Hi, we need a horizontal multistage centrifugal pump with its own electric motor. It's for installers who build pressure-boosting, washing and cooling sets for clean water. They want one unit to bolt down, pipe up and wire to a normal 230 V, 50 Hz single-phase supply, then leave running all day. It should give at least 25 m of head at 2 m³/h and must not put rust in the water, which can reach 60 °C. The casing has to suit 10 bar systems. Plant rooms get hosed, so make it IP55, and keep fingers out of any fan.

It has to drop into existing pipework. The inlet is a female G1 facing forward, 110 mm above the floor. The outlet is a female G1 facing up, with its face 208 mm above the floor and 130 mm behind the inlet face. The floor fixing is four 9 mm holes on 138 mm along by 108 mm across, the first pair 160 mm behind the inlet face. Stay within 440 mm long, 185 mm wide, 235 mm high and 15 kg dry. A fitter should be able to change the shaft seal on site with hand tools, without opening the motor. Owners will also want to drain it for winter.

We'd make 20,000 a year and sell it as a middle-priced pump, so cost matters, but not above everything. We're a press and machine shop and assemble by hand at benches. The foundry we buy from pours casting alloys only, no pure metals.

The designer's answer:

**What the duty and the pressure ask for**

A two-pole motor on 50 Hz turns at about 2,850 rpm. The useful water power at 2 m³/h and 25 m is only 136 W, but small wheels with narrow passages waste more than they deliver, so I allow 550 W at the shaft. That is about 1.85 N m.

The casing sets the large forces. The end seal lies inside a 155 mm skirt, so 10 bar pushes the casing off the motor with π × 77.5² × 1 MPa = 19 kN.

**Four wheels of 95 mm**

A 95 mm wheel has a tip speed of 14.2 m/s, and u²/g is 20.5 m. I expect about 0.39 of that at the duty point after losses, or 8 m a stage. Four stages give 32 m, less 0.6 m for the drain holes in the cups. My estimate of 31.4 m is good to about 15%, so the low end is 26.7 m, still above 25.

For the same head, two stages would need 134 mm wheels, and the pump would grow from 167 mm wide to about 206 mm, over the limit. Three would need 110 mm wheels and would fit, but disc friction rises with the fifth power of diameter: 3 × (110/95)⁵ is 6.2 against 4, half as much again. I take four.

**One shaft for pump and motor**

A separate motor with a coupling and another bearing adds some 50 mm to a 398 mm pump and breaks the 440 mm limit. The wheels therefore hang on the front of the motor shaft. Together they weigh under 0.6 kg and sag the shaft less than 0.01 mm.

The shaft is 420 stainless, which is magnetic and carries part of the rotor's flux. At shut-off the wheels pull toward the inlet with about 4 × 0.10 MPa × 817 mm² = 330 N. The front 6203 bearing takes this between a shoulder and a circlip, while the rear one floats on a wave washer. The shaft turns so that starting tightens the nut.

**Stages from thin sheet**

Moulded plastic wheels and diffusers are the cheap alternative. With 2 mm walls they would stretch each stage from 18 mm to about 22 mm and lengthen the overhang. Pressed 304 suits our presses and does not rust.

- Each wheel has a 0.8 mm front shroud, a 1 mm back disc and six blades, 3 mm wide, laser welded through the sheets. The blades lean back at 18° at the eye and 15° at the tip.
- Each of the three cups between the stages carries six return vanes and a plate. Its floor is the pressure wall to the next stage, with a 2 mm hole at the bottom through which the stage empties for winter.
- The cups butt on turned shoulders and centre with 0.04 mm radial play.

Leakage back to each eye is limited by a PTFE ring with 0.25 mm play on the 36 mm neck. The ring floats 1 mm on diameter under a retainer, so it follows the wheel instead of needing a perfectly centred stack. I still expect each ring to leak about 0.4 m³/h, a real loss at this flow.

The drain holes leak back too. A stage's 8 m drives water through them at √(2 × 9.81 × 8) = 12.5 m/s, so with a flow coefficient of 0.7 each 3.1 mm² hole passes 0.1 m³/h. A stage falls from 10 m at shut-off to 8 m at the duty point, so that much more flow costs a wheel about 0.2 m. Three holes waste 6.5 W of water power, or about 10 W at the shaft.

Three M5 screws hold the stack through a 3 mm plate. The plate springs 0.15 mm and then stops on sleeves, so screw torque does not alter the running gaps.

**A drawn barrel with one bolt**

The last stage empties into a barrel that carries full delivery pressure. A cast casing with 4 mm walls would weigh about 2.1 kg against 1.1 kg for drawn 2 mm sheet, and would use up most of the mass in hand. Hoop stress in the sheet is 1 × 74.5 / 2 = 37 MPa; the rim, not the wall, sets the thickness.

A bolted flange would need a thick backing ring and a circle of screws to undo at every seal change. I use a V-shaped band that wedges barrel, cover and motor bracket together. With 20° flanks and no help from friction, it needs 2 × 19 kN × tan 20° / 2π = 2.2 kN of tension. An M6 bolt at 4 N m gives 3.3 kN. A 15 bar test needs all of that, 1.5 × 2.2 = 3.3 kN, so a higher torque must be worked out for bolt and lugs before release.

The 3 mm band is too stiff to spring over the rims, so it is two pressed halves hinged underneath. The barrel's stepped rim encloses a 4 mm O-ring and squeezes it to 3.1 mm, or 22%.

**Motor and its housing**

Single phase calls for an auxiliary winding, here with a 16 µF run capacitor. The capacitor lies flat in the terminal box; stood on end it would bring the pump to 244 mm high.

The rotor cage would normally be pure aluminium. Our foundry cannot pour that, so it is A356, which conducts less well, with bars enlarged to 39 mm².

Frame, bracket and rear shield are die-cast A380 with draft, and with stock left on the fits. The frame is shrunk on the stator with 0.09 mm interference. An 80 K rise of both would use that up, so a set screw backs it. One leg under the bracket stands on a sand-cast iron base.

**Making and buying**

At 20,000 a year, press tools pay for the cups, shrouds, cover and barrel. They ask for one sheet thickness, generous corners, and port holes pierced after drawing. Sockets, plugs, spacers and the inlet tube are turned. Laminations are stamped from 0.5 mm sheet. Fan and cowl are moulded in polypropylene, the terminal box in flame-retardant PC-ABS, and the foam gaskets are die cut. Bearings, mechanical seal, lip seals, O-rings, capacitor, terminal strip and fasteners are bought.

**Order of assembly**

1. Weld the wheels, stages, cover, barrel and band halves as units.
2. Shrink the frame on the wound stator and the rotor on its shaft. Join bracket, rotor, frame and shield with four through bolts, then add the base.
3. From the front, fit slinger, cover and seal, then stages and wheels in turn, each cup with its drain hole at the bottom, and tighten the nut.
4. Add the inlet section, sleeves and fixing plate, and check that the shaft turns.
5. Slide on the barrel, close the band, then fit fan, cowl and terminal box.

**Check against the brief**

- **25 m at 2 m³/h:** to be tested; I estimate 31 m. The highest shaft load I expect is 527 W, only 4% under the motor's rating and within my error. If the test shows more than 550 W, the motor's core must be lengthened.
- **230 V single phase, all day:** the winding suits the supply; the temperature rise is to be tested, and the front bearing's life under thrust worked out.
- **10 bar:** to be tested. The barrel's rim is the weak place. In 1.5 mm sheet it would reach an estimated 177 MPa, and 266 MPa at the usual test pressure of 15 bar, against 215 MPa for fully soft sheet. The barrel is therefore of 2 mm sheet, which costs about 0.3 kg. Even if the stress falls only in proportion, it is 177 × 1.5 / 2 = 133 MPa, or 199 MPa at 15 bar. That is only 7% under the soft sheet's limit, so the rim must still be checked for yielding at 15 bar.
- **No rust, 60 °C:** to be tested. Wetted metal is stainless, nearly all 304, but the magnetic 420 of the shaft resists rust less well. If it stains the water, its wet end must be 304, friction-welded on. The seals are EPDM, PTFE, carbon and ceramic.
- **IP55:** to be tested. Lip seals, gaskets and a cable gland are provided.
- **Fingers:** met at the air intake, whose holes are 7 mm square against a 12 mm test finger. The cowl's open front, where the air leaves over the fins, is to be tested with a test finger.
- **Ports and floor holes:** met. The inlet is 110 mm up, the outlet 208 mm up and 130 mm back, and the 138 × 108 mm holes start at 229 − 138/2 = 160 mm. The outlet socket's end face is only about 2 mm wide, so that pipe must be sealed in its thread with tape or hemp.
- **Size:** met, 398 × 167 × 212 mm against 440 × 185 × 235.
- **Mass:** met, 13.6 kg against 15.
- **Seal change:** met. One bolt frees the barrel, and everything down to the seal comes off forwards. Hex keys and a 13 mm spanner do it, with a screwdriver in the shaft's fan-end slot to hold it. The pipes must come off first.
- **Winter draining:** to be tested. The drain is underneath, with its head 20 mm from the floor, which is enough to withdraw its 12 mm shank. With the fill plug out as well, under 10 ml stays in the barrel, where a drain on the side would leave about 0.1 litre. The stages empty through the holes in the cups, but surface tension can hold back 2 × 0.072 / 0.001 = 144 Pa, or 15 mm of water, at a 2 mm hole. That is at most 16 ml in each of three stages, with free space above it for the ice. Until a test shows what really stays, the barrel should come off before hard frost.
- **Cost:** not costed; parts and labour must be priced before release.

Two more weak spots are mine. The pump does not prime itself and must never run dry, since water lubricates the seal and neck rings. I must ask the buyer whether the sets stop it at low water; if not, it needs a dry-run switch. Standing on one leg, it should rock at about 90 Hz when filled, against 48 Hz running speed, but a single-phase motor's torque pulses at 100 Hz, which is close; that needs a test on a real floor. If it shakes, the frame needs a foot on the base's spare rests, which isn't in the model yet.

design.py (build123d, millimetres) builds the pieces and their assembly, and ends with product, the parts list, where each made piece names the folder of its shop programs. Its other words: bodies: what moves as one, the first standing still; joins: how the copies of a body hold; joints: a tree, each at 0 in the pose drawn; loose: taken away before the rest moves; order: each copy with the way it comes from, and how far; show: about six seconds of the product at work; yearly: how many are made in a year; spec: the ratings, loads, sizes and flows of such a product; harnesses: wires and cables with their ends, holds and runs, cut to length. Part 1 of 2:

FILE: design.py
"""Horizontal four-stage centrifugal pump, 2 m3/h at an estimated 31 m, on its own 550 W single-phase motor."""
from math import acos, asin, cos, degrees, radians, sin, sqrt, tan

from build123d import *

# Round pieces are built about their own z. Sizes named _X are measured back from the inlet face.
AXIS_Z = 110
DRAFT = 1.5
STOCK = 0.5  # on die-cast faces that are machined
TRIM = 2  # on the rims of pressings
BOTTOM = (Align.CENTER, Align.CENTER, Align.MIN)
TOP = (Align.CENTER, Align.CENTER, Align.MAX)

# Barrel and ports
NOSE_X, BARREL_R, BARREL_T, NOSE_HOLE = 31, 74.5, 2, 38
G1, G1_PITCH, G1_DEPTH, PORT_BORE = 33.25, 2.309, 22, 30.5  # ISO 228 G1
CAP_SEAT, CAP_DEPTH, CAP_D, CAP_T = 33.5, 3, 43, 1.2
INLET_D, COLLAR_D, COLLAR_X, INLET_L = 44, 48, 23, 44
INLET_GROOVE_X, INLET_GROOVE_W, INLET_GROOVE_D = 37, 4, 33.2
OUTLET_X, OUTLET_Z, OUTLET_D, OUTLET_L, OUTLET_COLLAR = 130, 208, 38, 28, 40
FILL = dict(name="G3/8", d=16.66, pitch=1.337, boss=26, spigot=23, top=80, length=14, hexagon=24, angle=45)  # ISO 228
DRAIN = dict(name="M10 x 1.25", d=10, pitch=1.25, boss=19, spigot=16, top=84, length=12, hexagon=17, angle=-90)  # underneath, and flush inside
PLUG_HEAD, PLUG_NECK, RING_SEAT = 6, 2.5, 1.5

# Band clamp
CLAMP_X, RIM_X, RIM_R, SKIRT, SKIRT_R, FLANK = 174, 174, 79, 3.63, 79.5, 20
BAND_R, BAND_T, BAND_LIP_R, BAND_ARC = 83.5, 3, 75.9, 174
LUG_ANGLE, LUG_W, LUG_T, LUG_FOOT, TAIL_ANGLE, TAIL_W, TAIL_LEAD = 11, 18, 2, 10, 19, 10, 4
LUG_SLOT, SLOT_L, SLOT_END = 10.5, 22, 55
TRUNNION_D, TRUNNION_FLAT = 12, 5
HINGE_GAP_ARC, HINGE_PITCH, HINGE_PIN, HINGE_W, HINGE_TAIL, HINGE_PLAY = 4, 14, 6, 13.8, 10, 0.2  # two pressed halves, hinged below

# Back cover and mechanical seal
COVER_X, COVER_T, SHOULDER_R, COVER_HOLE, CORD, CORD_FIT = 156, 2, 72.3, 19, 4, 3.1  # the O-ring's cord, free and squeezed
SEAL_X, SEAL_D, SEAL_L, SEAT_D, SEAT_L, SEAL_SHAFT = 155, 30.5, 17, 27, 6.6, 16  # EN 12756 seat
SLINGER_X, SLINGER_D, SLINGER_T = 184, 32, 2

# Stages
STAGES, PITCH, SHEET = 4, 18, 0.8
CUP_R, CUP_T, CUP_CORNER, CUP_HOLE = 54, 1.2, 3, 38
CUP_DRAIN_R, CUP_DRAIN_D = 50, 2  # outside the diffuser plate
LAP, RECESS_R, REGISTER_R = 4, 53.4, 53.36  # the turned joint between two stages
EXIT_HOLE, EXIT_L, EXIT_W, EXIT_SHIFT, EXIT_Z = 84, 26, 8, 15, 10
SECTION_DEPTH, SECTION_T, TUBE_D, TUBE_X, TUBE_SPIGOT = 10, 2, 42, 34, (40, 1.7)
IMPELLER_D, EYE_D, EYE_L, SHROUD_Z, HUB_T, BLADES = 95, 36, 6, 5, 1, 6
BLADE = dict(r=34, centre=16.5, start=202, arc=110, width=3)  # 18 degrees at the eye, 15 at the tip
VANE = dict(r=25, centre=26.5, start=228, arc=90, width=4.5)
PLATE_D, PLATE_HOLE = 97, 17
NECK_D, NECK_T, NECK_PLAY, NECK_FLOAT, NECK_LEAD = 44, 2.4, 0.25, 1, 0.8
RETAINER_D, RETAINER_HOLE, RETAINER_H = 64, 40, 3.4
SPACER_D, SPACER_BORE, WASHER_D, WASHER_T = 16, 12.1, 32, 2
END_RING_L, END_RING_FLOOR, END_RING_HOLE = 7, 4, 8.5
TIES, TIE_ANGLE, BLOCK_D, BLOCK_L, FIXING_T, FIXING_D, FIXING_HOLE, EAR_R = 3, 30, 10, 14, 3, 114, 80, 8
BLOCK_SPIGOT, BLOCK_TAP, SLEEVE_D, SLEEVE_BORE = (6, 3), (10, 12), 8, 5.6
NIP = 0.15  # the fixing plate springs so far before it stops on the tie sleeves

# Shaft and motor
TIP_X, END_X, SEAT_SHAFT, FLATS, ROTOR_SHAFT, FAN_SHAFT, FAN_FLAT = 74, 370, 12, 10, 22, 12, 5
DRIVER_W, DRIVER_DEPTH = 1.6, 2  # a slot in the fan end, to turn or hold the shaft
BEARING_BORE, BEARING_D, BEARING_W, FRONT_BEARING_X, REAR_BEARING_X = 17, 40, 12, 198, 325  # 6203
BALL_TRACK_R, BALL_R = 14.5, 3.4
LIP_D, LIP_W, LIP_DEPTH, LIP_HOLE, CLIP_D, CLIP_W = 28, 7, 8, 20, 42.5, 1.85  # DIN 3760 seal, DIN 472 groove
WAVE_H, WAVE_T = 2.5, 0.5  # fitted; it is 3.7 high when free
CORE_X, CORE_L, STATOR_D, STATOR_BORE, AIR_GAP, SLOTS, BARS = 240, 75, 110, 62, 0.3, 24, 18
COIL_R, AUXILIARY_R, COIL_L, CAGE_RING, SKEW = 48, 37.5, 20, 7.5, 15
MAIN = dict(slots=16, angle=90, turns=54, wire=0.8, amps=2.2)
AUXILIARY = dict(slots=8, angle=0, turns=100, wire=0.63, amps=1.7)  # 335 V on the 16 uF capacitor

# Motor housing
FRAME_X, FRAME_L, FRAME_R, SHIELD_R, SPIGOT_L = 216, 110, 59, 58, 3
FIN_PITCH, FINS, FIN_T = 12, 7, 2
BOLT_R, BOLT_BOSS_X, EAR_T = 64, 214, 7
PAD_X, PAD_L, PAD_W, PAD_H, PAD_SCREWS = 255, 72, 74, 63, (58, 60)
LEAD_X, LEAD_HOLE, EARTH_X, EARTH_Y, LOCK_X = 233, (16, 24), 241, -24, 277
BOND_X, BOND_Y, BOND_Z = 316, -65, -18  # outside earth screw
FOOT_BOSS_X = (253, 300)
BOLT_TAP, LEG_TAP, PAD_TAP, BOND_TAP, COWL_TAP = (13, 16), (17.5, 20), (11.4, 12.5), (9.5, 10.6), (9.5, 11)  # depths of thread and hole
LEG_X, LEG_L, LEG_W, LEG_Z, LEG_BOLTS = 204, 18, 71, 23, 36
FAN_X, FAN_D, FAN_H, FAN_HUB, FAN_BLADES = 352, 108, 26, 12, 7
FAN_CLIP_D, FAN_CLIP_W = 11.5, 1.1  # DIN 471 groove
COWL_X, COWL_L, COWL_HALF, COWL_BULGE, COWL_CORNER, COWL_SCREW_X = 327, 70, 68, 140, 26, 339
MESH_R, MESH_PITCH, MESH_HOLE, MESH_DEPTH = 47, 9, 7, 5  # air intake, too narrow for a finger

# Terminal box
BOX_X, BOX_W, BOX_Z, BOX_H, WALL, LID_SCREWS = 259, 104, 179, 24.5, 2, 91
FOAM_T, GASKET_T = 3, 1.9  # the gaskets, free and squeezed
LID_H, CROWN_L, CROWN_W, CROWN_H, CROWN_SHIFT, RIBS, RIB_PITCH, RIB_H = 3, 88, 81, 2, 5, 6, 12.5, 1.5
GLAND_Y, GLAND_Z, GLAND_HOLE = -27, 192, 16.2  # M16 x 1.5
STRIP_X, STRIP_Y, STRIP_Z, STRIP_W, POLE_PITCH, POLE_Z = 271, -25, 186, 16.5, 8, 3.4
CAPACITOR, CAPACITOR_X, CAPACITOR_Y, CAPACITOR_EAR = (58, 44, 26), 266, 14, (27, 10)  # within the lid's recess, whichever way it is turned

# Base
BASE_X, BASE_L, BASE_W, BASE_T, BASE_HOLES, BASE_STOCK = 229, 160, 130, 8, (138, 108), 2
PEDESTAL_Z, REST_X, REST_Y, REST_Z, REST_HOLES, BOLT_SEAT_Z = 21.5, 287, 19, 24, 26, 15

# Spring lock washers by thread: outside, bore and thickness, DIN 7980. They are drawn pressed flat and unsplit
LOCK = {5: (8.8, 5.1, 1.6), 6: (9.9, 6.1, 1.6), 8: (12.7, 8.1, 2)}
# Tightening in N m: shaft nut 10, clamp bolt 4, stack screws 3, through bolts 4, base bolts 18

# Places that follow from the sizes
SLOPE = tan(radians(FLANK))
RIM_HALF = CLAMP_X - RIM_X + COVER_T + SKIRT
TRUNNION_R = BAND_R + LUG_T + TRUNNION_D / 2
HINGE_EYE = HINGE_PIN + HINGE_PLAY
HINGE_R = BAND_R + LUG_T + HINGE_EYE / 2
HINGE_HALF = HINGE_W / 2 + HINGE_PLAY + LUG_T
OUTLET_SEAT = OUTLET_Z - AXIS_Z - BARREL_R
STAGE_X = [COVER_X - PITCH * (STAGES - k) for k in range(STAGES)]
HUB_Z = SHROUD_Z + SHEET + BLADE["width"]
END_RING_X = STAGE_X[0] + HUB_Z - END_RING_L
SHORT_L = SEAL_X - WASHER_T - STAGE_X[-1] - HUB_Z - HUB_T
TUBE_L = STAGE_X[0] - SECTION_T - TUBE_X
TIE_R = CUP_R + BLOCK_D / 2 + 0.15
FIXING_X = STAGE_X[0] - SECTION_DEPTH - FIXING_T
SLEEVE_L = COVER_X - BLOCK_L - FIXING_X - FIXING_T - NIP
SHIELD_X = FRAME_X + FRAME_L
SPIGOT_R = STATOR_D / 2 - 0.04
WELL_Z = AXIS_Z + PAD_H + GASKET_T
LID_Z = BOX_Z + BOX_H + GASKET_T


def section(*points, radius=0):
    """A half section of (radius, z) corners, to be revolved."""
    face = Face(Wire.make_polygon([(r, 0, z) for r, z in points]))
    return face.fillet_2d(radius, [v for v in face.vertices() if v.X > 0]) if radius else face


def sheet_section(points, radii, thickness, side=Side.LEFT):
    """The half section of a pressing: one face of the sheet, with a radius at each corner."""
    with BuildSketch(Plane.XZ) as cut:
        with BuildLine():
            FilletPolyline(*points, radius=radii)
            offset(amount=thickness, side=side)
        make_face()
    return cut.sketch.face()


def ring(outside, bore, length):
    with BuildPart() as part:
        with BuildSketch():
            Circle(outside / 2)
            Circle(bore / 2, mode=Mode.SUBTRACT)
        extrude(amount=length)
    return part.part


def trimmed(shell, hole, outside=200):
    """A pressing with its centre pierced and its rim trimmed."""
    with BuildPart() as part:
        add(shell)
        Hole(hole / 2)
        Cylinder(outside / 2, 400, mode=Mode.INTERSECT)
    return part.part


def at(x, turn=0):
    """A place on the pump's axis; the piece's z runs toward the fan and its y up."""
    return Pos(x, 0, AXIS_Z) * Plane.YZ.location * Rot(0, 0, turn)


def radial(angle, r, z=0):
    """A place r from a round piece's axis, with z pointing outward."""
    return Rot(0, 0, angle) * Pos(r, 0, z) * Rot(0, 90, 0)


# ---- Barrel
def barrel_shell():
    """The rim steps out to a skirt, which stiffens it, encloses the O-ring and stops on the cover."""
    flank = [(r, CLAMP_X - RIM_HALF - NOSE_X + (r - RIM_R) * SLOPE) for r in (BARREL_R, SKIRT_R)]
    outside = [(0, 0), (31, 0), (BARREL_R, 15), *flank, (SKIRT_R, RIM_X - COVER_T - NOSE_X)]
    with BuildPart() as shell:
        revolve(sheet_section(outside, [36, 42, 2, BARREL_T + 1.5], BARREL_T), Axis.Z)
    return shell.part


BARREL_PORTS = [(90, OUTLET_D + 0.1), *[(p["angle"], p["spigot"] + 0.1) for p in (FILL, DRAIN)]]


def make_barrel():
    with BuildPart() as barrel:
        add(trimmed(barrel_shell(), NOSE_HOLE))
        for angle, d in BARREL_PORTS:
            with Locations(radial(angle, BARREL_R, OUTLET_X - NOSE_X)):
                Cylinder(d / 2, 16, mode=Mode.SUBTRACT)
    return barrel.part


PORT = [(CAP_SEAT / 2, 0), (CAP_SEAT / 2, CAP_DEPTH), (G1 / 2, CAP_DEPTH), (G1 / 2, G1_DEPTH), (PORT_BORE / 2, G1_DEPTH)]
INLET_FRONT = [(INLET_D / 2 - 0.5, 0), (INLET_D / 2, 0.5), (INLET_D / 2, COLLAR_X - 2), (COLLAR_D / 2 - 1, COLLAR_X - 1),
               (COLLAR_D / 2 - 1, COLLAR_X + 1), (COLLAR_D / 2, COLLAR_X + 2), (COLLAR_D / 2, NOSE_X)]
INLET_BACK = [(NOSE_HOLE / 2 - play, x) for play, x in ((0.9, INLET_L), (0.3, INLET_L - 1.5), (0.3, NOSE_X + 2.5), (0.1, NOSE_X + 2), (0.1, NOSE_X))]


def make_inlet_socket():
    with BuildPart() as socket:
        revolve(section(*PORT, (PORT_BORE / 2, INLET_L), *INLET_BACK, *INLET_FRONT[::-1]), Axis.Z)
        with Locations((0, 0, INLET_GROOVE_X)):
            add(ring(INLET_D, INLET_GROOVE_D, INLET_GROOVE_W), mode=Mode.SUBTRACT)
    return socket.part


OUTLET = [(OUTLET_D / 2 - 0.2, 0), (OUTLET_D / 2, 0.2), (OUTLET_D / 2, OUTLET_SEAT - 2.5), (OUTLET_COLLAR / 2, OUTLET_SEAT - 1),
          (OUTLET_COLLAR / 2, OUTLET_SEAT), (OUTLET_D / 2, OUTLET_SEAT), (OUTLET_D / 2, OUTLET_L)]


def make_outlet_socket():
    with BuildPart() as socket:
        revolve(section(*PORT, (PORT_BORE / 2, OUTLET_L), *OUTLET[::-1]), Axis.Z)
    return socket.part


def boss(port):
    with BuildPart() as part:
        Cylinder(port["boss"] / 2, port["top"] - BARREL_R, align=TOP)
        Cylinder(port["spigot"] / 2, port["length"], align=TOP)
        CounterBoreHole(port["d"] / 2, port["d"] / 2 + 2.5, RING_SEAT)
    return part.part


def plug_shank(port):
    """Thread, relief, and a collar on which the O-ring is stretched."""
    r, root, tip, relief = port["d"] / 2, port["d"] / 2 - 1, -port["length"], -RING_SEAT - PLUG_NECK
    return [(root, tip), (r, tip + 1), (r, relief), (root, relief), (root, -RING_SEAT), (r, -RING_SEAT), (r, 0)]


def plug(port):
    with BuildPart() as part:
        with BuildSketch():
            RegularPolygon(port["hexagon"] / 2, 6, major_radius=False)
        extrude(amount=PLUG_HEAD)
        revolve(section((0, -port["length"]), *plug_shank(port), (0, 0)), Axis.Z)
    return part.part


def make_fill_boss():
    return boss(FILL)


def make_drain_boss():
    return boss(DRAIN)


def make_fill_plug():
    return plug(FILL)


def make_drain_plug():
    return plug(DRAIN)


def make_dust_cap():
    with BuildPart() as cap:
        Cylinder(CAP_D / 2, CAP_T, align=TOP)
        with BuildSketch():  # a skirt with six crush ribs, which grip the socket
            Circle(CAP_SEAT / 2 - 0.25)
            with PolarLocations(CAP_SEAT / 2 - 0.6, 6):
                Circle(0.8)
            Circle(CAP_SEAT / 2 - 1.25, mode=Mode.SUBTRACT)
        extrude(amount=CAP_DEPTH - 0.2)
    return cap.part


# ---- Band clamp
def band_section():
    crown = BAND_R - BAND_T
    flank = [(r, RIM_HALF + (RIM_R - r) * SLOPE) for r in (crown, BAND_LIP_R - TRIM)]
    return sheet_section([(r, -z) for r, z in flank[::-1]] + flank, BAND_T, BAND_T, Side.RIGHT)


def make_clamp_band_half():
    with BuildPart() as band:
        revolve(band_section().rotate(Axis.Z, -BAND_ARC / 2), Axis.Z, BAND_ARC)
        Hole(BAND_LIP_R)
    return band.part


def strap_lean(eye):
    return degrees(acos((BAND_R - eye / 2) / (BAND_R + LUG_T + eye / 2)))


def strap(eye, width, tail_angle):
    """Its tail and its foot lie on the band, and it loops round a pin whose axis is z."""
    r, band, lean = (eye + LUG_T) / 2, BAND_R + LUG_T / 2, strap_lean(eye)
    with BuildPart() as part:
        with BuildSketch():
            with BuildLine():
                tail = CenterArc((0, -band - r), band, 90 - lean - tail_angle, tail_angle)
                loop = CenterArc((0, 0), r, 90 - lean, 180 + lean)
                Line(tail @ 1, loop @ 0)
                Line(loop @ 1, (LUG_FOOT, -r))
            trace(line_width=LUG_T)
        extrude(amount=width / 2, both=True)
        with Locations(Pos(tail @ 1) * Rot(0, 0, -lean)), Locations((20 - TAIL_LEAD, 0, width / 2), (20 - TAIL_LEAD, 0, -width / 2)):
            Box(40, 20, width - TAIL_W, mode=Mode.SUBTRACT)  # the tail is as wide as the band's crown
    return part.part


def make_clamp_lug():
    with BuildPart() as lug:
        add(strap(TRUNNION_D, LUG_W, TAIL_ANGLE))
        with BuildSketch():  # slot for the bolt and its key
            far = [Vector(SLOT_L, y).rotate(Axis.Z, -strap_lean(TRUNNION_D)) for y in (20, 4)]
            Polygon((0, 0), Vector(-15, 0).rotate(Axis.Z, SLOT_END), (-10, 10), *far, align=None)
        extrude(amount=LUG_SLOT / 2, both=True, mode=Mode.SUBTRACT)
    return lug.part


def make_hinge_loop():
    return strap(HINGE_EYE, HINGE_W, HINGE_TAIL)


def make_hinge_link():
    with BuildPart() as link:
        with BuildSketch():
            SlotCenterToCenter(HINGE_PITCH, 2 * HINGE_EYE)
        extrude(amount=LUG_T)
        with GridLocations(HINGE_PITCH, 1, 2, 1):
            Hole(HINGE_EYE / 2)
    return link.part


def trunnion(hole):
    with BuildPart() as pin:
        Cylinder(TRUNNION_D / 2 - 0.05, LUG_W, rotation=(0, 90, 0))
        chamfer(pin.edges().sort_by(Axis.X)[-1], 0.3)
        Hole(hole / 2)
    return pin.part


def make_nut_trunnion():
    return trunnion(6)


def make_head_trunnion():
    with BuildPart() as pin:
        add(trunnion(6.4))
        with Locations((0, 0, TRUNNION_FLAT)):
            Box(LUG_W, TRUNNION_D, 2, align=BOTTOM, mode=Mode.SUBTRACT)
    return pin.part


# ---- Back cover and stages
def cover_shell():
    floor, flange = SEAL_X + SEAL_L + SEAT_L - COVER_X, RIM_X - COVER_T - COVER_X
    wet = [(0, floor), (SEAT_D / 2, floor), (SEAT_D / 2, floor - 9), (45, 0), (SHOULDER_R, 0), (SHOULDER_R, flange), (RIM_R + TRIM, flange)]
    with BuildPart() as shell:
        revolve(sheet_section(wet, [2, 4, 6, 6, CORD / 2], COVER_T), Axis.Z)
    return shell.part


def make_back_cover():
    with BuildPart() as cover:
        add(trimmed(cover_shell(), COVER_HOLE, 2 * RIM_R))
        with PolarLocations(TIE_R, TIES, TIE_ANGLE):
            Hole(BLOCK_SPIGOT[0] / 2)
    return cover.part


def make_connecting_block():
    """Its spigot passes through the cover, and is welded all round on the dry side."""
    with BuildPart() as block:
        Cylinder(BLOCK_D / 2, BLOCK_L, align=TOP)
        Cylinder(BLOCK_SPIGOT[0] / 2 - 0.04, BLOCK_L + BLOCK_SPIGOT[1], align=TOP)
        CounterBoreHole(4.2 / 2, 5 / 2, *BLOCK_TAP)
    return block.part


def make_tie_sleeve():
    return ring(SLEEVE_D, SLEEVE_BORE, SLEEVE_L)


def strip_seats(size):
    return [Rot(0, 0, 360 * k / BLADES) * Pos(size["centre"], 0) * Rot(0, 0, size["start"]) for k in range(BLADES)]


def cup_shell(depth=PITCH + LAP, thickness=CUP_T, corner=CUP_CORNER):
    with BuildPart() as shell:
        revolve(sheet_section([(0, 0), (CUP_R, 0), (CUP_R, -depth)], corner, thickness, Side.RIGHT), Axis.Z)
    return shell.part


# The faced mouth of each stage butts on the flat shoulder of the one before, whose register it takes in its recess
REGISTER = [(REGISTER_R, 0), (REGISTER_R, -LAP), (CUP_R + 1, -LAP), (CUP_R + 1, 0)]
RECESS = [(RECESS_R, -PITCH - LAP), (RECESS_R, -PITCH), (0, -PITCH), (0, -PITCH - LAP)]


def make_stage_cup():
    with BuildPart() as cup:
        add(trimmed(cup_shell(), CUP_HOLE))
        revolve([section(*REGISTER), section(*RECESS)], Axis.Z, mode=Mode.SUBTRACT)
        with Locations((0, -CUP_DRAIN_R)):  # empties the stage for winter
            Hole(CUP_DRAIN_D / 2)
    return cup.part


def make_outlet_stage():
    with BuildPart() as stage:
        add(trimmed(cup_shell(), EXIT_HOLE))
        revolve(section(*RECESS), Axis.Z, mode=Mode.SUBTRACT)
        for k in range(4):
            with BuildSketch(Plane.YZ.rotated((0, 0, 90 * k))), Locations((EXIT_SHIFT, -EXIT_Z)):
                RectangleRounded(EXIT_L, EXIT_W, 3)
            extrude(amount=CUP_R + 1, mode=Mode.SUBTRACT)
    return stage.part


def make_inlet_section():
    """It bears the head of the whole stack."""
    with BuildPart() as inlet:
        add(trimmed(cup_shell(SECTION_DEPTH, SECTION_T, 2 * SECTION_T), TUBE_SPIGOT[0] + 0.1))
        revolve(section(*REGISTER), Axis.Z, mode=Mode.SUBTRACT)
    return inlet.part


TUBE_BORE = [(NOSE_HOLE / 2 + 0.7, 0), (NOSE_HOLE / 2, 3), (NOSE_HOLE / 2, TUBE_L)]


def make_inlet_tube():
    with BuildPart() as tube:
        revolve(section(*TUBE_BORE, (TUBE_D / 2, TUBE_L), (TUBE_D / 2, 0)), Axis.Z)
        with Locations((0, 0, TUBE_L)):
            add(ring(TUBE_SPIGOT[0], NOSE_HOLE, TUBE_SPIGOT[1]))
    return tube.part


def make_fixing_plate():
    with BuildPart() as plate:
        with BuildSketch() as outline:
            Circle(FIXING_D / 2)
            with PolarLocations(TIE_R, TIES, TIE_ANGLE):
                Circle(EAR_R)
            fillet([v for v in outline.vertices() if abs(Vector(v).length - FIXING_D / 2) < 0.01 and abs(v.Y) > 1], 5)
            Circle(FIXING_HOLE / 2, mode=Mode.SUBTRACT)
        extrude(amount=FIXING_T)
        with PolarLocations(TIE_R, TIES, TIE_ANGLE):
            Hole(5.5 / 2)
    return plate.part


def make_diffuser_plate():
    return ring(PLATE_D, PLATE_HOLE, SHEET)


def curved_strip(size):
    """It stands on edge between two closed sheets."""
    inner, outer = size["r"] - SHEET / 2, size["r"] + SHEET / 2
    with BuildPart() as strip:
        revolve(section((inner, 0), (outer, 0), (outer, size["width"]), (inner, size["width"])), Axis.Z, size["arc"])
    return strip.part


def make_guide_vane():
    return curved_strip(VANE)


def make_impeller_blade():
    return curved_strip(BLADE)


def shroud_shell():
    floor = -EYE_L - 3 * SHEET + 0.5  # the trim leaves a little of the corner as a lead-in
    with BuildPart() as shell:
        revolve(sheet_section([(0, floor), (EYE_D / 2, floor), (EYE_D / 2, 0), (IMPELLER_D / 2 + TRIM, 0)], [3 * SHEET, 2 * SHEET], SHEET), Axis.Z)
    return shell.part


def make_front_shroud():
    with BuildPart() as shroud:
        add(trimmed(shroud_shell(), SPACER_D, IMPELLER_D))
        split(bisect_by=Plane.XY.offset(-EYE_L))
    return shroud.part


def make_back_shroud():
    with BuildPart() as shroud:
        Cylinder(IMPELLER_D / 2, HUB_T, align=BOTTOM)
        with BuildSketch():  # driven by the shaft's two flats
            Circle(SPACER_BORE / 2)
            Rectangle(SPACER_D, FLATS + 0.1, mode=Mode.INTERSECT)
        extrude(amount=HUB_T, mode=Mode.SUBTRACT)
    return shroud.part


def make_neck_ring():
    with BuildPart() as neck:
        add(ring(NECK_D, EYE_D + NECK_PLAY, NECK_T))
        chamfer(neck.edges().group_by(Axis.Z)[-1], NECK_LEAD)  # more than it floats, so that the eye finds it
    return neck.part


def retainer_shell():
    r = (NECK_D + NECK_FLOAT) / 2 + SHEET
    outside = [(0, RETAINER_H), (r, RETAINER_H), (r, SHEET), (RETAINER_D / 2 + TRIM, SHEET)]
    with BuildPart() as shell:
        revolve(sheet_section(outside, [2 * SHEET, SHEET], SHEET, Side.RIGHT), Axis.Z)
    return shell.part


def make_ring_retainer():
    return trimmed(retainer_shell(), RETAINER_HOLE, RETAINER_D)


def make_long_spacer():
    return ring(SPACER_D, SPACER_BORE, PITCH - HUB_T)


def make_short_spacer():
    return ring(SPACER_D, SPACER_BORE, SHORT_L)


def make_end_ring():
    with BuildPart() as end_ring:
        Cylinder(SPACER_D / 2, END_RING_L, align=BOTTOM)
        with Locations((0, 0, END_RING_L)):
            CounterBoreHole(END_RING_HOLE / 2, SPACER_BORE / 2, END_RING_L - END_RING_FLOOR)
    return end_ring.part


def make_seal_washer():
    return ring(WASHER_D, SPACER_BORE, WASHER_T)


def make_slinger():
    return ring(SLINGER_D, SEAL_SHAFT - 0.5, SLINGER_T)


# ---- Shaft, rotor and stator
# Each step of the shaft: diameter, and where it ends. The bearing seats are m5, and stand above the tracks of the seals.
SHAFT_STEPS = [(8, END_RING_X + END_RING_FLOOR + 1), (SEAT_SHAFT, SEAL_X), (SEAL_SHAFT, FRONT_BEARING_X - 1), (BEARING_BORE + 0.01, FRONT_BEARING_X + BEARING_W),
               (ROTOR_SHAFT - 1, CORE_X), (ROTOR_SHAFT + 0.04, CORE_X + CORE_L), (ROTOR_SHAFT + 1.5, REAR_BEARING_X),
               (BEARING_BORE + 0.01, REAR_BEARING_X + BEARING_W + 1), (SEAL_SHAFT, FAN_X), (FAN_SHAFT, END_X)]
FLATS_X, FAN_FLAT_X, FLAT_CUTTER = SEAL_X - 6, FAN_X + 4, 10


def shaft_profile():
    """(radius, z) from the tip, with a lead-in on every outside corner but those of the widest step."""
    sizes, points, start = [0, *[d for d, _ in SHAFT_STEPS], 0], [], 0
    for before, (d, x), after in zip(sizes, SHAFT_STEPS, sizes[2:]):
        r, end, chamfer = d / 2, x - TIP_X, 0.5 if before else 0.9
        points += [(before / 2 if d - before < 1.5 else r - chamfer, start), (r, start + 0.9)] if before < d < max(sizes) else [(r, start)]
        points += [(r, end - 0.9), (after / 2 if d - after < 1.5 else r - chamfer, end)] if after < d < max(sizes) else [(r, end)]
        start = end
    return list(dict.fromkeys(points))


def make_shaft():
    with BuildPart() as shaft:
        revolve(section((0, 2.6), (1.5, 0), *shaft_profile(), (1.5, END_X - TIP_X), (0, END_X - TIP_X - 2.6)), Axis.Z)
        with BuildSketch(Plane.YZ):
            with GridLocations(FLATS + FLAT_CUTTER, 1, 2, 1):
                SlotCenterToCenter(2 * (FLATS_X - TIP_X), FLAT_CUTTER, 90)
            with Locations((FAN_FLAT + FLAT_CUTTER / 2, END_X - TIP_X)):
                SlotCenterToCenter(2 * (END_X - FAN_FLAT_X), FLAT_CUTTER, 90)
        extrude(amount=FLATS, both=True, mode=Mode.SUBTRACT)
        with Locations((0, 0, FAN_X + FAN_HUB - TIP_X)):
            add(ring(BEARING_BORE, FAN_CLIP_D, FAN_CLIP_W), mode=Mode.SUBTRACT)
        with Locations((0, 0, END_X - TIP_X)):
            Box(DRIVER_W, BEARING_BORE, DRIVER_DEPTH, align=TOP, mode=Mode.SUBTRACT)
    return shaft.part


def stator_slots(phase):
    """The slots of one winding: two opposite groups."""
    r, count = STATOR_BORE / 2, phase["slots"] // 2
    group = [Rot(0, 0, phase["angle"] + (k - (count - 1) / 2) * 360 / SLOTS) for k in range(count)]
    with BuildSketch() as slots, PolarLocations(0, 2), Locations(*group):
        Polygon((r + 1, -2.35), (r + 12, -3.8), (r + 12, 3.8), (r + 1, 2.35), align=None)
    return slots.sketch


def make_stator_core():
    with BuildPart() as core:
        with BuildSketch():
            Circle(STATOR_D / 2 + 0.045)  # shrink fit
            Circle(STATOR_BORE / 2, mode=Mode.SUBTRACT)
            add([stator_slots(MAIN), stator_slots(AUXILIARY)], mode=Mode.SUBTRACT)
            with PolarLocations(STATOR_BORE / 2, SLOTS, 180 / SLOTS):
                Rectangle(4, 2.2, mode=Mode.SUBTRACT)
        extrude(amount=CORE_L)
    return core.part


def coils(phase, outer, inner):
    # The coils of one winding and their slot and phase paper are one body
    with BuildPart() as winding:
        with Locations((0, 0, -COIL_L), (0, 0, CORE_L + 2)):
            add(ring(2 * outer, 2 * inner, COIL_L - 2))
        ends = winding.edges().filter_by(GeomType.CIRCLE).group_by(Axis.Z)
        fillet(ends[0] + ends[-1], 2.5)
        with BuildSketch(Plane.XY.offset(-2)):
            add(stator_slots(phase))
        extrude(amount=CORE_L + 4)
    return winding.part


def make_winding():
    with BuildPart() as winding:
        add(coils(MAIN, COIL_R, AUXILIARY_R))
        with Locations((0, COIL_R, -2)):  # the auxiliary lead comes up between the two poles
            Box(6, COIL_R, COIL_L, align=TOP, mode=Mode.SUBTRACT)
    return winding.part


def make_auxiliary_winding():
    return coils(AUXILIARY, AUXILIARY_R, STATOR_BORE / 2 + 0.8)


def rotor_bars():
    with BuildSketch() as bar:  # pear-shaped, between teeth of even width
        with BuildLine():
            head = CenterArc((STATOR_BORE / 2 - 4, 0), 2.8, -90, 180)
            foot = CenterArc((STATOR_BORE / 2 - 8.2, 0), 2, 90, 180)
            Line(head @ 1, foot @ 0)
            Line(foot @ 1, head @ 0)
        make_face()
    return PolarLocations(0, BARS) * Solid.extrude_linear_with_rotation(bar.face(), (0, 0, 0), (0, 0, CORE_L), SKEW)


def make_rotor_core(stock=0):
    with BuildPart() as core:
        add(ring(STATOR_BORE - 2 * (AIR_GAP - stock), ROTOR_SHAFT - stock, CORE_L))
        add(rotor_bars(), mode=Mode.SUBTRACT)
    return core.part


def cage_rings():
    r = STATOR_BORE / 2 - 1
    with BuildPart() as rings:
        revolve(section((13, 0), (r, 0), (r - 0.2, -CAGE_RING), (13.5, -CAGE_RING)), Axis.Z)
        with Locations((0, 0, -CAGE_RING)), PolarLocations(r - 2.7, BARS // 2):  # pips, clipped to balance the rotor
            Cone(1.7, 2, 4, align=TOP)
        mirror(about=Plane.XY.offset(CORE_L / 2))
    return rings.part


def make_rotor_cage():
    with BuildPart() as cage:
        add([cage_rings(), *rotor_bars()])
    return cage.part


# ---- Motor housing
def bracket_casting():
    back = FRAME_X - RIM_X + STOCK
    seat, lip, bore = FRONT_BEARING_X - RIM_X + STOCK, LIP_D / 2 - STOCK, BEARING_D / 2 - STOCK
    with BuildPart() as ribs:  # six ribs centre the cover, and a ring backs it against the pressure
        with BuildSketch(Plane.XY.offset(NOSE_Z - STOCK)), PolarLocations(59.2, 6):
            RectangleRounded(23, 3.5, 1)
        extrude(amount=38, taper=-1)
        revolve(section((46, NOSE_Z - STOCK), (49.5, NOSE_Z - STOCK), (50.1, 21), (45.4, 21)), Axis.Z)
        with BuildSketch(Plane.XZ), Locations((0, NOSE_Z)):  # lets a leak through to the weep hole
            Circle(5)
        extrude(amount=52, mode=Mode.SUBTRACT)
        revolve(section((0, -20), (72, -20), (72, 6), (55, 21), (0, 21)), Axis.Z, mode=Mode.INTERSECT)
    with BuildPart() as pocket:  # the leg is cored from the sole, so that it is a closed box
        with BuildSketch(SOLE.offset(STOCK)) as cells:
            Rectangle(LEG_W - 7, LEG_L - 7)
            with GridLocations(LEG_BOLTS, 1, 2, 1):
                Rectangle(14, LEG_L, mode=Mode.SUBTRACT)
            fillet(cells.vertices(), 1.5)
            with GridLocations(LEG_BOLTS, 1, 2, 1):
                Circle(3.2)
        extrude(amount=-44, taper=1)
        Cylinder(SHIELD_R - 2, 100, mode=Mode.SUBTRACT)
    with BuildPart() as casting:
        revolve(section((0, -STOCK), (RIM_R + 0.6, -STOCK), (RIM_R + 0.4, RIM_T - 0.4 * SLOPE), (RIM_R - 4.5, RIM_T + 4.5 * SLOPE), (SHIELD_R + 0.5, 21.5), (SHIELD_R, back),
                        (SPIGOT_R + 0.6, back), (SPIGOT_R + 0.4, back + SPIGOT_L), (0, back + SPIGOT_L)), Axis.Z)
        with BuildSketch(SOLE.offset(STOCK)):  # leg
            RectangleRounded(LEG_W, LEG_L, 2)
        extrude(amount=-45, taper=-1)
        add(pocket.part, mode=Mode.SUBTRACT)
        with BuildSketch(Plane.XY.offset(BOLT_BOSS_X - RIM_X)), PolarLocations(BOLT_R - 4, 4, 45):
            SlotCenterToCenter(8, 10)
        extrude(amount=-31, taper=-1)
        with BuildSketch(Plane.XY.offset(BOLT_BOSS_X - RIM_X)), PolarLocations(BOLT_R, 4, 45):
            Circle(1.8)
        extrude(amount=-10, taper=3, mode=Mode.SUBTRACT)
        revolve(section((0, -3), (67.6, -3), (66.8, 7.5), (53, 20), (19, 20), (18.5, 14), (LIP_HOLE / 2, 14), (LIP_HOLE / 2 + 0.2, seat - LIP_DEPTH),
                        (lip - 0.2, seat - LIP_DEPTH), (lip + 0.2, seat), (bore - 0.3, seat), (bore + 0.3, 41), (24, 41), (24.7, 24),
                        (51.8, 24), (52.6, back + 5), (0, back + 5), radius=1), Axis.Z, mode=Mode.SUBTRACT)
        with Locations((0, 0, 6)), PolarLocations(BOLT_R - 7, 4, 45):
            Cone(3.8, 2.3, 29, align=BOTTOM, mode=Mode.SUBTRACT)
        add(ribs.part)
    return casting.part


SOLE = Plane((0, LEG_Z - AXIS_Z, LEG_X - RIM_X), (1, 0, 0), (0, -1, 0))
NOSE_Z, RIM_T, WEEP_Z = COVER_X + COVER_T - RIM_X, CLAMP_X + RIM_HALF - RIM_X, 12
COVER_SEAT = SHOULDER_R - COVER_T - 0.1
BRACKET_FRONT = [(COVER_SEAT - 4, NOSE_Z), (COVER_SEAT, NOSE_Z + 4), (COVER_SEAT, 0), (RIM_R, 0), (RIM_R, RIM_T + 1)]


def bearing_bores(shoulder, way):
    """The seats of a lip seal and its bearing; both come from the side way, and stop on a shoulder."""
    floor, mouth = shoulder - LIP_DEPTH * way, shoulder + 20 * way
    return section((0, floor), (LIP_D / 2, floor), (LIP_D / 2, shoulder), (BEARING_D / 2, shoulder), (BEARING_D / 2, mouth), (0, mouth))


def spigot_cut(face, way):
    tip = face + SPIGOT_L * way
    return section((50, tip), (SPIGOT_R, tip), (SPIGOT_R, face), (75, face), (75, tip + way), (50, tip + way))


def make_bracket():
    seat = FRONT_BEARING_X - RIM_X
    with BuildPart() as bracket:
        add(bracket_casting())
        split(bisect_by=SOLE, keep=Keep.BOTTOM)
        for cut in (section((40, NOSE_Z - 1), (40, NOSE_Z), *BRACKET_FRONT, (85, RIM_T + 1), (85, NOSE_Z - 1)),
                    spigot_cut(FRAME_X - RIM_X, 1), bearing_bores(seat, 1)):
            revolve(cut, Axis.Z, mode=Mode.SUBTRACT)
        with Locations((0, 0, seat + BEARING_W)):
            Cylinder(CLIP_D / 2, CLIP_W, align=BOTTOM, mode=Mode.SUBTRACT)
        with Locations((0, 0, BOLT_BOSS_X - RIM_X)), PolarLocations(BOLT_R, 4, 45):
            CounterBoreHole(4.2 / 2, 5 / 2, *BOLT_TAP)
        with Locations(SOLE), GridLocations(LEG_BOLTS, 1, 2, 1):
            Hole(8 / 2, LEG_TAP[0])
        with Locations(radial(270, 68, WEEP_Z)):  # drains a leaking seal
            Cylinder(3, 20, mode=Mode.SUBTRACT)
    return bracket.part


PAD = Plane((0, PAD_H, PAD_X - FRAME_X), (0, 0, 1), (0, 1, 0))
BOND = Plane((BOND_Y, BOND_Z, BOND_X - FRAME_X), (0, 0, 1), (-1, 0, 0))
PAD_HOLES = [(x * PAD_SCREWS[0] / 2, y * PAD_SCREWS[1] / 2) for x in (-1, 1) for y in (-1, 1)] + [(EARTH_X - PAD_X, EARTH_Y)]
LOCK_HOLE = (LOCK_X - PAD_X, 0)  # a set screw holds the stator when the frame is hot
FRAME_CORE = [(0, -1), (STATOR_D / 2 - 0.25, -1), (STATOR_D / 2 - 1.05, FRAME_L / 2), (STATOR_D / 2 - 0.25, FRAME_L + 1), (0, FRAME_L + 1)]


def frame_casting():
    with BuildPart() as casting:
        with BuildSketch() as outline:
            Circle(FRAME_R)
            for k in range(FINS):  # four banks, each drawn by its own slide; the tips follow the cowl
                y = (k - FINS // 2) * FIN_PITCH
                tip, root = sqrt((COWL_BULGE - 3) ** 2 - y ** 2) - COWL_BULGE + COWL_HALF, FIN_T / 2 + 20 * tan(radians(DRAFT))
                with PolarLocations(0, 4):
                    Polygon((tip - 20, y - root), (tip, y - FIN_T / 2), (tip, y + FIN_T / 2), (tip - 20, y + root), align=None)
            fillet(outline.vertices(), 0.9)
        extrude(amount=FRAME_L)
        for end, way, run in ((0, 1, 8), (FRAME_L, -1, 1.5)):
            revolve(section((FRAME_R - 0.5, end - way), (FRAME_R - 0.5, end + way), (74, end + run * way), (74, end - way)), Axis.Z, mode=Mode.SUBTRACT)
        with BuildSketch(PAD):  # pad for the terminal box
            RectangleRounded(PAD_L, PAD_W, 3)
        extrude(amount=-20, taper=-DRAFT)
        with BuildSketch(PAD), Locations((-4, 0)):
            Rectangle(PAD_L + 16, PAD_W + 4)
        extrude(amount=5, taper=-5, mode=Mode.SUBTRACT)
        with BuildSketch(PAD) as well:
            Rectangle(PAD_L - 7, PAD_W - 7)
            with Locations(*PAD_HOLES[:4]):
                Rectangle(8, 8, mode=Mode.SUBTRACT)
            fillet(well.vertices(), 2.4)
            with Locations(PAD_HOLES[4], LOCK_HOLE):
                Circle(4.6, mode=Mode.SUBTRACT)
        extrude(amount=-18, taper=2, mode=Mode.SUBTRACT)
        with BuildSketch(PAD), Locations(*PAD_HOLES[:4]):  # stops, which set the gasket's squeeze
            Circle(3.3)
        extrude(amount=GASKET_T, taper=2)
        revolve(section((0, -STOCK), (FRAME_R - 0.5, -STOCK), (FRAME_R - 0.2, FRAME_L / 2), (FRAME_R - 0.5, FRAME_L + STOCK), (0, FRAME_L + STOCK)), Axis.Z)
        with BuildSketch(PAD), Locations((LEAD_X - PAD_X, 0)):
            RectangleRounded(*LEAD_HOLE, 4)
        extrude(amount=-12, taper=3, mode=Mode.SUBTRACT)
        for holes, depth in (([*PAD_HOLES[:4], LOCK_HOLE], 14), (PAD_HOLES[4:], 11)):
            with Locations(PAD.offset(GASKET_T)), Locations(*holes):
                Cone(1.2, 1.55, depth, align=TOP, mode=Mode.SUBTRACT)
        with BuildSketch(BOND.offset(STOCK)):
            RectangleRounded(10, FIN_PITCH, 1)
        extrude(amount=-13.5, taper=-DRAFT)
        with Locations(BOND.offset(STOCK)):
            Cone(1.2, 1.55, 11, align=TOP, mode=Mode.SUBTRACT)
        feet = [(y, x - FRAME_X) for x in FOOT_BOSS_X for y in (-30, 30)]
        with BuildSketch(Plane.XZ.offset(63.5)), Locations(*feet):
            RectangleRounded(FIN_PITCH, 11, 1)
        extrude(amount=-18, taper=-DRAFT)
        with BuildSketch(Plane.XZ.offset(63.5)), Locations(*feet):
            Circle(3)
        extrude(amount=-11, taper=3, mode=Mode.SUBTRACT)
        revolve(section(*FRAME_CORE), Axis.Z, mode=Mode.SUBTRACT)
    return casting.part


def make_frame():
    with BuildPart() as frame:
        add(frame_casting())
        add(ring(160, STATOR_D, FRAME_L), mode=Mode.INTERSECT)
        with Locations(PAD.offset(GASKET_T)), Locations(*PAD_HOLES, LOCK_HOLE):
            CounterBoreHole(3.3 / 2, 4 / 2, *PAD_TAP)
        with Locations(BOND):
            Box(12, FIN_PITCH + 2, 1, align=BOTTOM, mode=Mode.SUBTRACT)  # faced, and left bare of paint
            CounterBoreHole(3.3 / 2, 4 / 2, *BOND_TAP)
    return frame.part


COWL_BOSS = Plane((COWL_HALF - WALL - (COWL_SCREW_X - COWL_X) * tan(radians(1)), 0, COWL_SCREW_X - SHIELD_X), (0, 1, 0), (1, 0, 0))
REAR_SEAT = REAR_BEARING_X + BEARING_W + WAVE_H - SHIELD_X


def shield_casting():
    lip, bore, seat, tip = LIP_D / 2 - STOCK, BEARING_D / 2 - STOCK, REAR_SEAT - STOCK, -SPIGOT_L - STOCK
    with BuildPart() as casting:
        revolve(section((0, tip), (SPIGOT_R + 0.4, tip), (SPIGOT_R + 0.6, -STOCK), (SHIELD_R + 0.5, -STOCK), (SHIELD_R, 18), (SHIELD_R - 2, 20),
                        (19, 20), (18.5, 23.5), (0, 23.5)), Axis.Z)
        with BuildSketch(Plane.XY.offset(-STOCK)), PolarLocations(BOLT_R - 5, 4, 45):
            Circle(11)
        extrude(amount=EAR_T + STOCK, taper=2)
        with BuildSketch(Plane.XY.offset(-STOCK)), PolarLocations(COWL_HALF - WALL - 8, 4):  # the cowl sits on four lugs, and is screwed to two
            RectangleRounded(16, 9, 1)
        extrude(amount=18, taper=1)
        revolve(section((0, tip - 2), (52.6, tip - 2), (51.8, 16), (24.7, 16), (24, -2), (bore + 0.3, -2), (bore - 0.3, seat), (lip + 0.2, seat),
                        (lip - 0.2, seat + LIP_DEPTH), (LIP_HOLE / 2 + 0.2, seat + LIP_DEPTH), (LIP_HOLE / 2 - 0.2, 26), (0, 26), radius=1), Axis.Z, mode=Mode.SUBTRACT)
    return casting.part


def make_rear_shield():
    with BuildPart() as shield:
        add(shield_casting())
        for cut in (spigot_cut(0, -1), bearing_bores(REAR_SEAT, -1)):
            revolve(cut, Axis.Z, mode=Mode.SUBTRACT)
        with PolarLocations(BOLT_R, 4, 45):
            Hole(5.5 / 2)
        with PolarLocations(0, 2), Locations(COWL_BOSS.offset(0.1)):
            CounterBoreHole(3.3 / 2, 4 / 2, *COWL_TAP)
    return shield.part


def make_fan():
    with BuildPart() as fan:
        Cylinder(FAN_D / 2, WALL, align=BOTTOM)
        Cone(9.2, 8.8, FAN_HUB, align=BOTTOM)
        with BuildSketch(), PolarLocations(FAN_D / 4 + 3.5, FAN_BLADES):
            Rectangle(FAN_D / 2 - 9, 2.2)
        extrude(amount=FAN_H, taper=0.8)
        with BuildSketch():  # pushed on, and driven by the flat
            Circle(FAN_SHAFT / 2 - 0.045)
            split(bisect_by=Plane.XZ.offset(-FAN_FLAT))
        extrude(amount=FAN_HUB, mode=Mode.SUBTRACT)
        with Locations((0, 0, FAN_HUB)):  # room for the circlip's pliers
            Cone(11, 12, FAN_H, align=BOTTOM, mode=Mode.SUBTRACT)
        Cone(FAN_SHAFT / 2 + 0.3, FAN_SHAFT / 2, FAN_FLAT_X - FAN_X + 0.5, align=BOTTOM, mode=Mode.SUBTRACT)
    return fan.part


def cowl_body(wall):
    with BuildPart() as body:
        with BuildSketch() as outline:
            Rectangle(3 * COWL_HALF, 3 * COWL_HALF)
            for place in PolarLocations(COWL_BULGE - COWL_HALF, 4):
                with Locations(place):
                    Circle(COWL_BULGE - wall, mode=Mode.INTERSECT)
            fillet(outline.vertices(), COWL_CORNER - wall)
        extrude(amount=COWL_L - wall, taper=1)
        fillet(body.edges().group_by(Axis.Z)[-1], 9 - wall)
    return body.part


def cowl_moulding():
    with BuildPart() as cowl:
        add(cowl_body(0))
        add(cowl_body(WALL), mode=Mode.SUBTRACT)
        cells = [place for place in GridLocations(MESH_PITCH, MESH_PITCH, 11, 11) if place.position.length < MESH_R]
        with BuildSketch(Plane.XY.offset(COWL_L - MESH_DEPTH)), Locations(*cells):
            Rectangle(2 * MESH_PITCH - MESH_HOLE, 2 * MESH_PITCH - MESH_HOLE)
        extrude(amount=MESH_DEPTH)
        with BuildSketch(Plane.XY.offset(COWL_L - MESH_DEPTH)), Locations(*cells):
            Rectangle(MESH_HOLE, MESH_HOLE)
        extrude(amount=MESH_DEPTH, taper=1, mode=Mode.SUBTRACT)
    return cowl.part


def make_fan_cowl():
    with BuildPart() as cowl:
        add(cowl_moulding())
        with Locations(radial(0, 0, COWL_SCREW_X - COWL_X)):
            Hole(4.5 / 2)
    return cowl.part


# ---- Terminal box
def tapered(length, width, corner, z, height, x=0):
    """A rounded block that stands on z or hangs from it, and narrows away from it."""
    with BuildPart() as block:
        with BuildSketch(Plane.XY.offset(z)), Locations((x, 0)):
            RectangleRounded(length, width, corner)
        extrude(amount=height, taper=1)
    return block.part


def box_window():
    with BuildSketch() as window:
        with Locations((LEAD_X - PAD_X + 6, -2)):
            RectangleRounded(30, 32, 4)
        with Locations((EARTH_X - PAD_X + 7, EARTH_Y + 3)):
            RectangleRounded(26, 18, 4)
    return window.sketch


GLAND = Pos(BOX_W / 2 - (BOX_Z + BOX_H - GLAND_Z) * tan(radians(1)), GLAND_Y, GLAND_Z - BOX_Z) * Rot(0, 91, 0)
STRIP_SCREWS = [(STRIP_X - BOX_X, STRIP_Y + y) for y in (-POLE_PITCH, POLE_PITCH)]


def make_terminal_box():
    well, pad, foot = WELL_Z - BOX_Z, PAD_X - BOX_X, 3.5
    with BuildPart() as box:
        add([tapered(BOX_W, BOX_W, 5, BOX_H, foot - BOX_H), tapered(BOX_W - 2.5, BOX_W - 2.5, 4, foot, -foot), tapered(PAD_L + 6, PAD_W + 6, 5, 0, well, pad)])
        add([tapered(BOX_W - 6, BOX_W - 6, 2, BOX_H, WALL - BOX_H), tapered(PAD_L + 1, PAD_W + 1, 3, WALL, well + 0.5, pad)], mode=Mode.SUBTRACT)
        with BuildSketch(Plane.XY.offset(BOX_H)), GridLocations(LID_SCREWS, LID_SCREWS, 2, 2):
            Circle(4.2)
        extrude(amount=WALL - BOX_H, taper=-0.5)
        with GridLocations(LID_SCREWS, LID_SCREWS, 2, 2):
            Cone(2.9, 2.6, BOX_H - 13, align=BOTTOM, mode=Mode.SUBTRACT)
            with Locations((0, 0, BOX_H + GASKET_T)):  # the lid stops on these collars
                Cone(3.3, 3.2, GASKET_T, align=TOP)
                Cone(1.3, 1.45, 13, align=TOP, mode=Mode.SUBTRACT)
        with Locations((0, 0, STRIP_Z - BOX_Z)), Locations(*STRIP_SCREWS):
            Cone(3, 2.7, STRIP_Z - WELL_Z - 1, align=TOP)
            Cone(0.8, 0.9, 8, align=TOP, mode=Mode.SUBTRACT)
        with Locations((CAPACITOR_X - BOX_X, CAPACITOR_Y + CAPACITOR_EAR[0], WALL + CAPACITOR_EAR[1])):
            Cone(3.8, 3.5, CAPACITOR_EAR[1], align=TOP)
            Cone(1.3, 1.45, 10, align=TOP, mode=Mode.SUBTRACT)
        with BuildSketch(Plane.XY.offset(well)), Locations((pad, 0)):
            add(box_window())
            with Locations(*PAD_HOLES[:4]):
                Circle(4.5 / 2)
        extrude(amount=WALL + 0.5, mode=Mode.SUBTRACT)
        with Locations(Pos(GLAND.position) * Rot(0, 90, 0)):
            Cylinder(GLAND_HOLE / 2, 8, mode=Mode.SUBTRACT)
    return box.part


def make_box_gasket():
    with BuildPart() as gasket:
        with BuildSketch():
            RectangleRounded(PAD_L + 5, PAD_W + 5, 4)
            add(box_window(), mode=Mode.SUBTRACT)
            with Locations(*PAD_HOLES[:4]):
                Circle(3.5, mode=Mode.SUBTRACT)
        extrude(amount=FOAM_T)
    return gasket.part


def make_lid_gasket():
    with BuildPart() as gasket:
        with BuildSketch():
            RectangleRounded(BOX_W, BOX_W, 5)
            Rectangle(BOX_W - 7, BOX_W - 7, mode=Mode.SUBTRACT)
            with GridLocations(LID_SCREWS, LID_SCREWS, 2, 2):
                Circle(6.5)
                Circle(3.4, mode=Mode.SUBTRACT)
        extrude(amount=FOAM_T)
    return gasket.part


def lid_recess():
    with BuildPart() as recess:
        with BuildSketch(), Locations((CROWN_SHIFT, 0)):
            RectangleRounded(CROWN_L - 3, CROWN_W - 3, 2)
        extrude(amount=LID_H + CROWN_H - WALL, taper=10)
        with BuildSketch(), Locations((CROWN_SHIFT, 0)), GridLocations(1, RIB_PITCH, 1, RIBS):
            RectangleRounded(CROWN_L - 8, RIB_PITCH - 4, 2)
        extrude(amount=LID_H + CROWN_H + RIB_H - WALL, taper=10)
    return recess.part


def make_box_lid():
    with BuildPart() as lid:
        with BuildSketch(), Locations((CROWN_SHIFT, 0)), GridLocations(1, RIB_PITCH, 1, RIBS):
            Rectangle(CROWN_L + 3, RIB_PITCH - 1.5)
        extrude(amount=LID_H + CROWN_H + RIB_H, taper=8)
        fillet(lid.edges().filter_by(Axis.Y).group_by(Axis.Z)[-1], 6)
        add(tapered(BOX_W, BOX_W, 5, 0, LID_H))
        fillet(lid.faces().filter_by(Axis.Z).group_by(Axis.Z)[1][0].outer_wire().edges(), 1.5)
        with BuildSketch(Plane.XY.offset(LID_H)), Locations((CROWN_SHIFT, 0)):
            RectangleRounded(CROWN_L, CROWN_W, 4)
        extrude(amount=CROWN_H, taper=45)
        add(lid_recess(), mode=Mode.SUBTRACT)
        with Locations((0, 0, LID_H)), GridLocations(LID_SCREWS, LID_SCREWS, 2, 2):
            CounterSinkHole(3.9 / 2, 3.6, counter_sink_angle=90)
    return lid.part


# ---- Base
def base_body():
    leg, rest = LEG_X - BASE_X, REST_X - BASE_X
    with BuildPart() as casting:
        with BuildSketch(Plane.XY.offset(-BASE_STOCK)):
            RectangleRounded(BASE_L, BASE_W, 6)
        extrude(amount=BASE_T + BASE_STOCK, taper=2)
        fillet(casting.edges().group_by(Axis.Z)[-1], 1.5)
        with BuildSketch(Plane.XY.offset(BASE_T)), Locations((rest, 0)):
            RectangleRounded(29, 85, 3)
        extrude(amount=PEDESTAL_Z - BASE_T, taper=4)
        fillet(casting.faces().filter_by(Axis.Z).group_by(Axis.Z)[1][0].inner_wires()[0].edges(), 2)
        for z, front, width in ((BASE_T, -47, 90), (PEDESTAL_Z, -36, 76)):
            with BuildSketch(Plane.XY.offset(z)), Locations((front, 0)):
                RectangleRounded(rest - front, width, 3, align=(Align.MIN, Align.CENTER))
        loft()
        with BuildSketch(Plane.XY.offset(PEDESTAL_Z)), Locations((rest, REST_Y), (rest, -REST_Y)):  # rests, unused by this motor
            RectangleRounded(24, 26, 3)
        extrude(amount=REST_Z - PEDESTAL_Z, taper=10)
        with BuildSketch(Plane.XY.offset(PEDESTAL_Z)), Locations((leg, 0)):
            RectangleRounded(LEG_L + 2, LEG_W + 2, 3)
        extrude(amount=LEG_Z + BASE_STOCK - PEDESTAL_Z, taper=5)
    return casting.part

def base_hollow():
    with BuildPart() as hollow:
        with BuildSketch(Plane.XY.offset(-BASE_STOCK)), Locations((13, 0)):
            RectangleRounded(110, 80, 8)
        extrude(amount=BOLT_SEAT_Z + BASE_STOCK - 1.5, taper=12)
        fillet(hollow.edges().group_by(Axis.Z)[-1], 3)
        with BuildSketch(Plane.YZ), Locations((0, -BASE_STOCK)):  # the base stands on two strips
            Trapezoid(84, BASE_STOCK + 2, 45, align=(Align.CENTER, Align.MIN))
        extrude(amount=BASE_L / 2 + 3, both=True)
    return hollow.part


def make_base():
    with BuildPart() as base:
        add(base_body())
        add(base_hollow(), mode=Mode.SUBTRACT)
        split(bisect_by=Plane.XY)
        with Locations((LEG_X - BASE_X, 0, LEG_Z)):
            Box(30, BASE_W, 5, align=BOTTOM, mode=Mode.SUBTRACT)
        with GridLocations(*BASE_HOLES, 2, 2):
            Hole(9 / 2)
        with Locations(Pos(LEG_X - BASE_X, 0) * Rot(180, 0, 0)), GridLocations(1, LEG_BOLTS, 1, 2):
            CounterBoreHole(9 / 2, 15 / 2, BOLT_SEAT_Z)
        with Locations((REST_X - BASE_X, 0)), GridLocations(1, REST_HOLES, 1, 2):
            Hole(5 / 2)
    return base.part


# ---- Bought parts
def o_ring(bore, cord):
    with BuildPart() as part:
        Torus((bore + cord) / 2, cord / 2)
    return part.part


def cap_screw(d, length):
    head, key = {5: (8.5, 4), 6: (10, 5), 8: (13, 6)}[d]
    with BuildPart() as screw:
        Cylinder(d / 2, length, align=TOP)
        Cylinder(head / 2, d, align=BOTTOM)
        with BuildSketch(Plane.XY.offset(d)):
            RegularPolygon(key / 2, 6, major_radius=False)
        extrude(amount=-0.55 * d, mode=Mode.SUBTRACT)
    return screw.part


def make_stator_set_screw():
    with BuildPart() as screw:
        Cylinder(2, 8, align=TOP)
        chamfer(screw.edges().sort_by(Axis.Z)[0], 0.45)
        with BuildSketch():
            RegularPolygon(1, 6, major_radius=False)
        extrude(amount=-3, mode=Mode.SUBTRACT)
    return screw.part


def cross_screw(d, length, head, height):
    """A pan head of that height, or a countersunk one if it is 0."""
    rim = [(d / 2, 0), (head / 2, 0), (head / 2, height / 2), (0.3 * head, height)] if height else [(d / 2, (d - head) / 2), (head / 2, 0)]
    with BuildPart() as screw:
        revolve(section((0, -length), (d / 2, -length), *rim, (0, height)), Axis.Z)
        with Locations((0, 0, height)), PolarLocations(0, 2, 0, 180):
            Box(head / 2, d / 5, d / 2.5, align=TOP, mode=Mode.SUBTRACT)
    return screw.part


def nut(d, flats, height):
    with BuildPart() as part:
        with BuildSketch():
            RegularPolygon(flats / 2, 6, major_radius=False)
            Circle(d / 2, mode=Mode.SUBTRACT)
        extrude(amount=height)
    return part.part
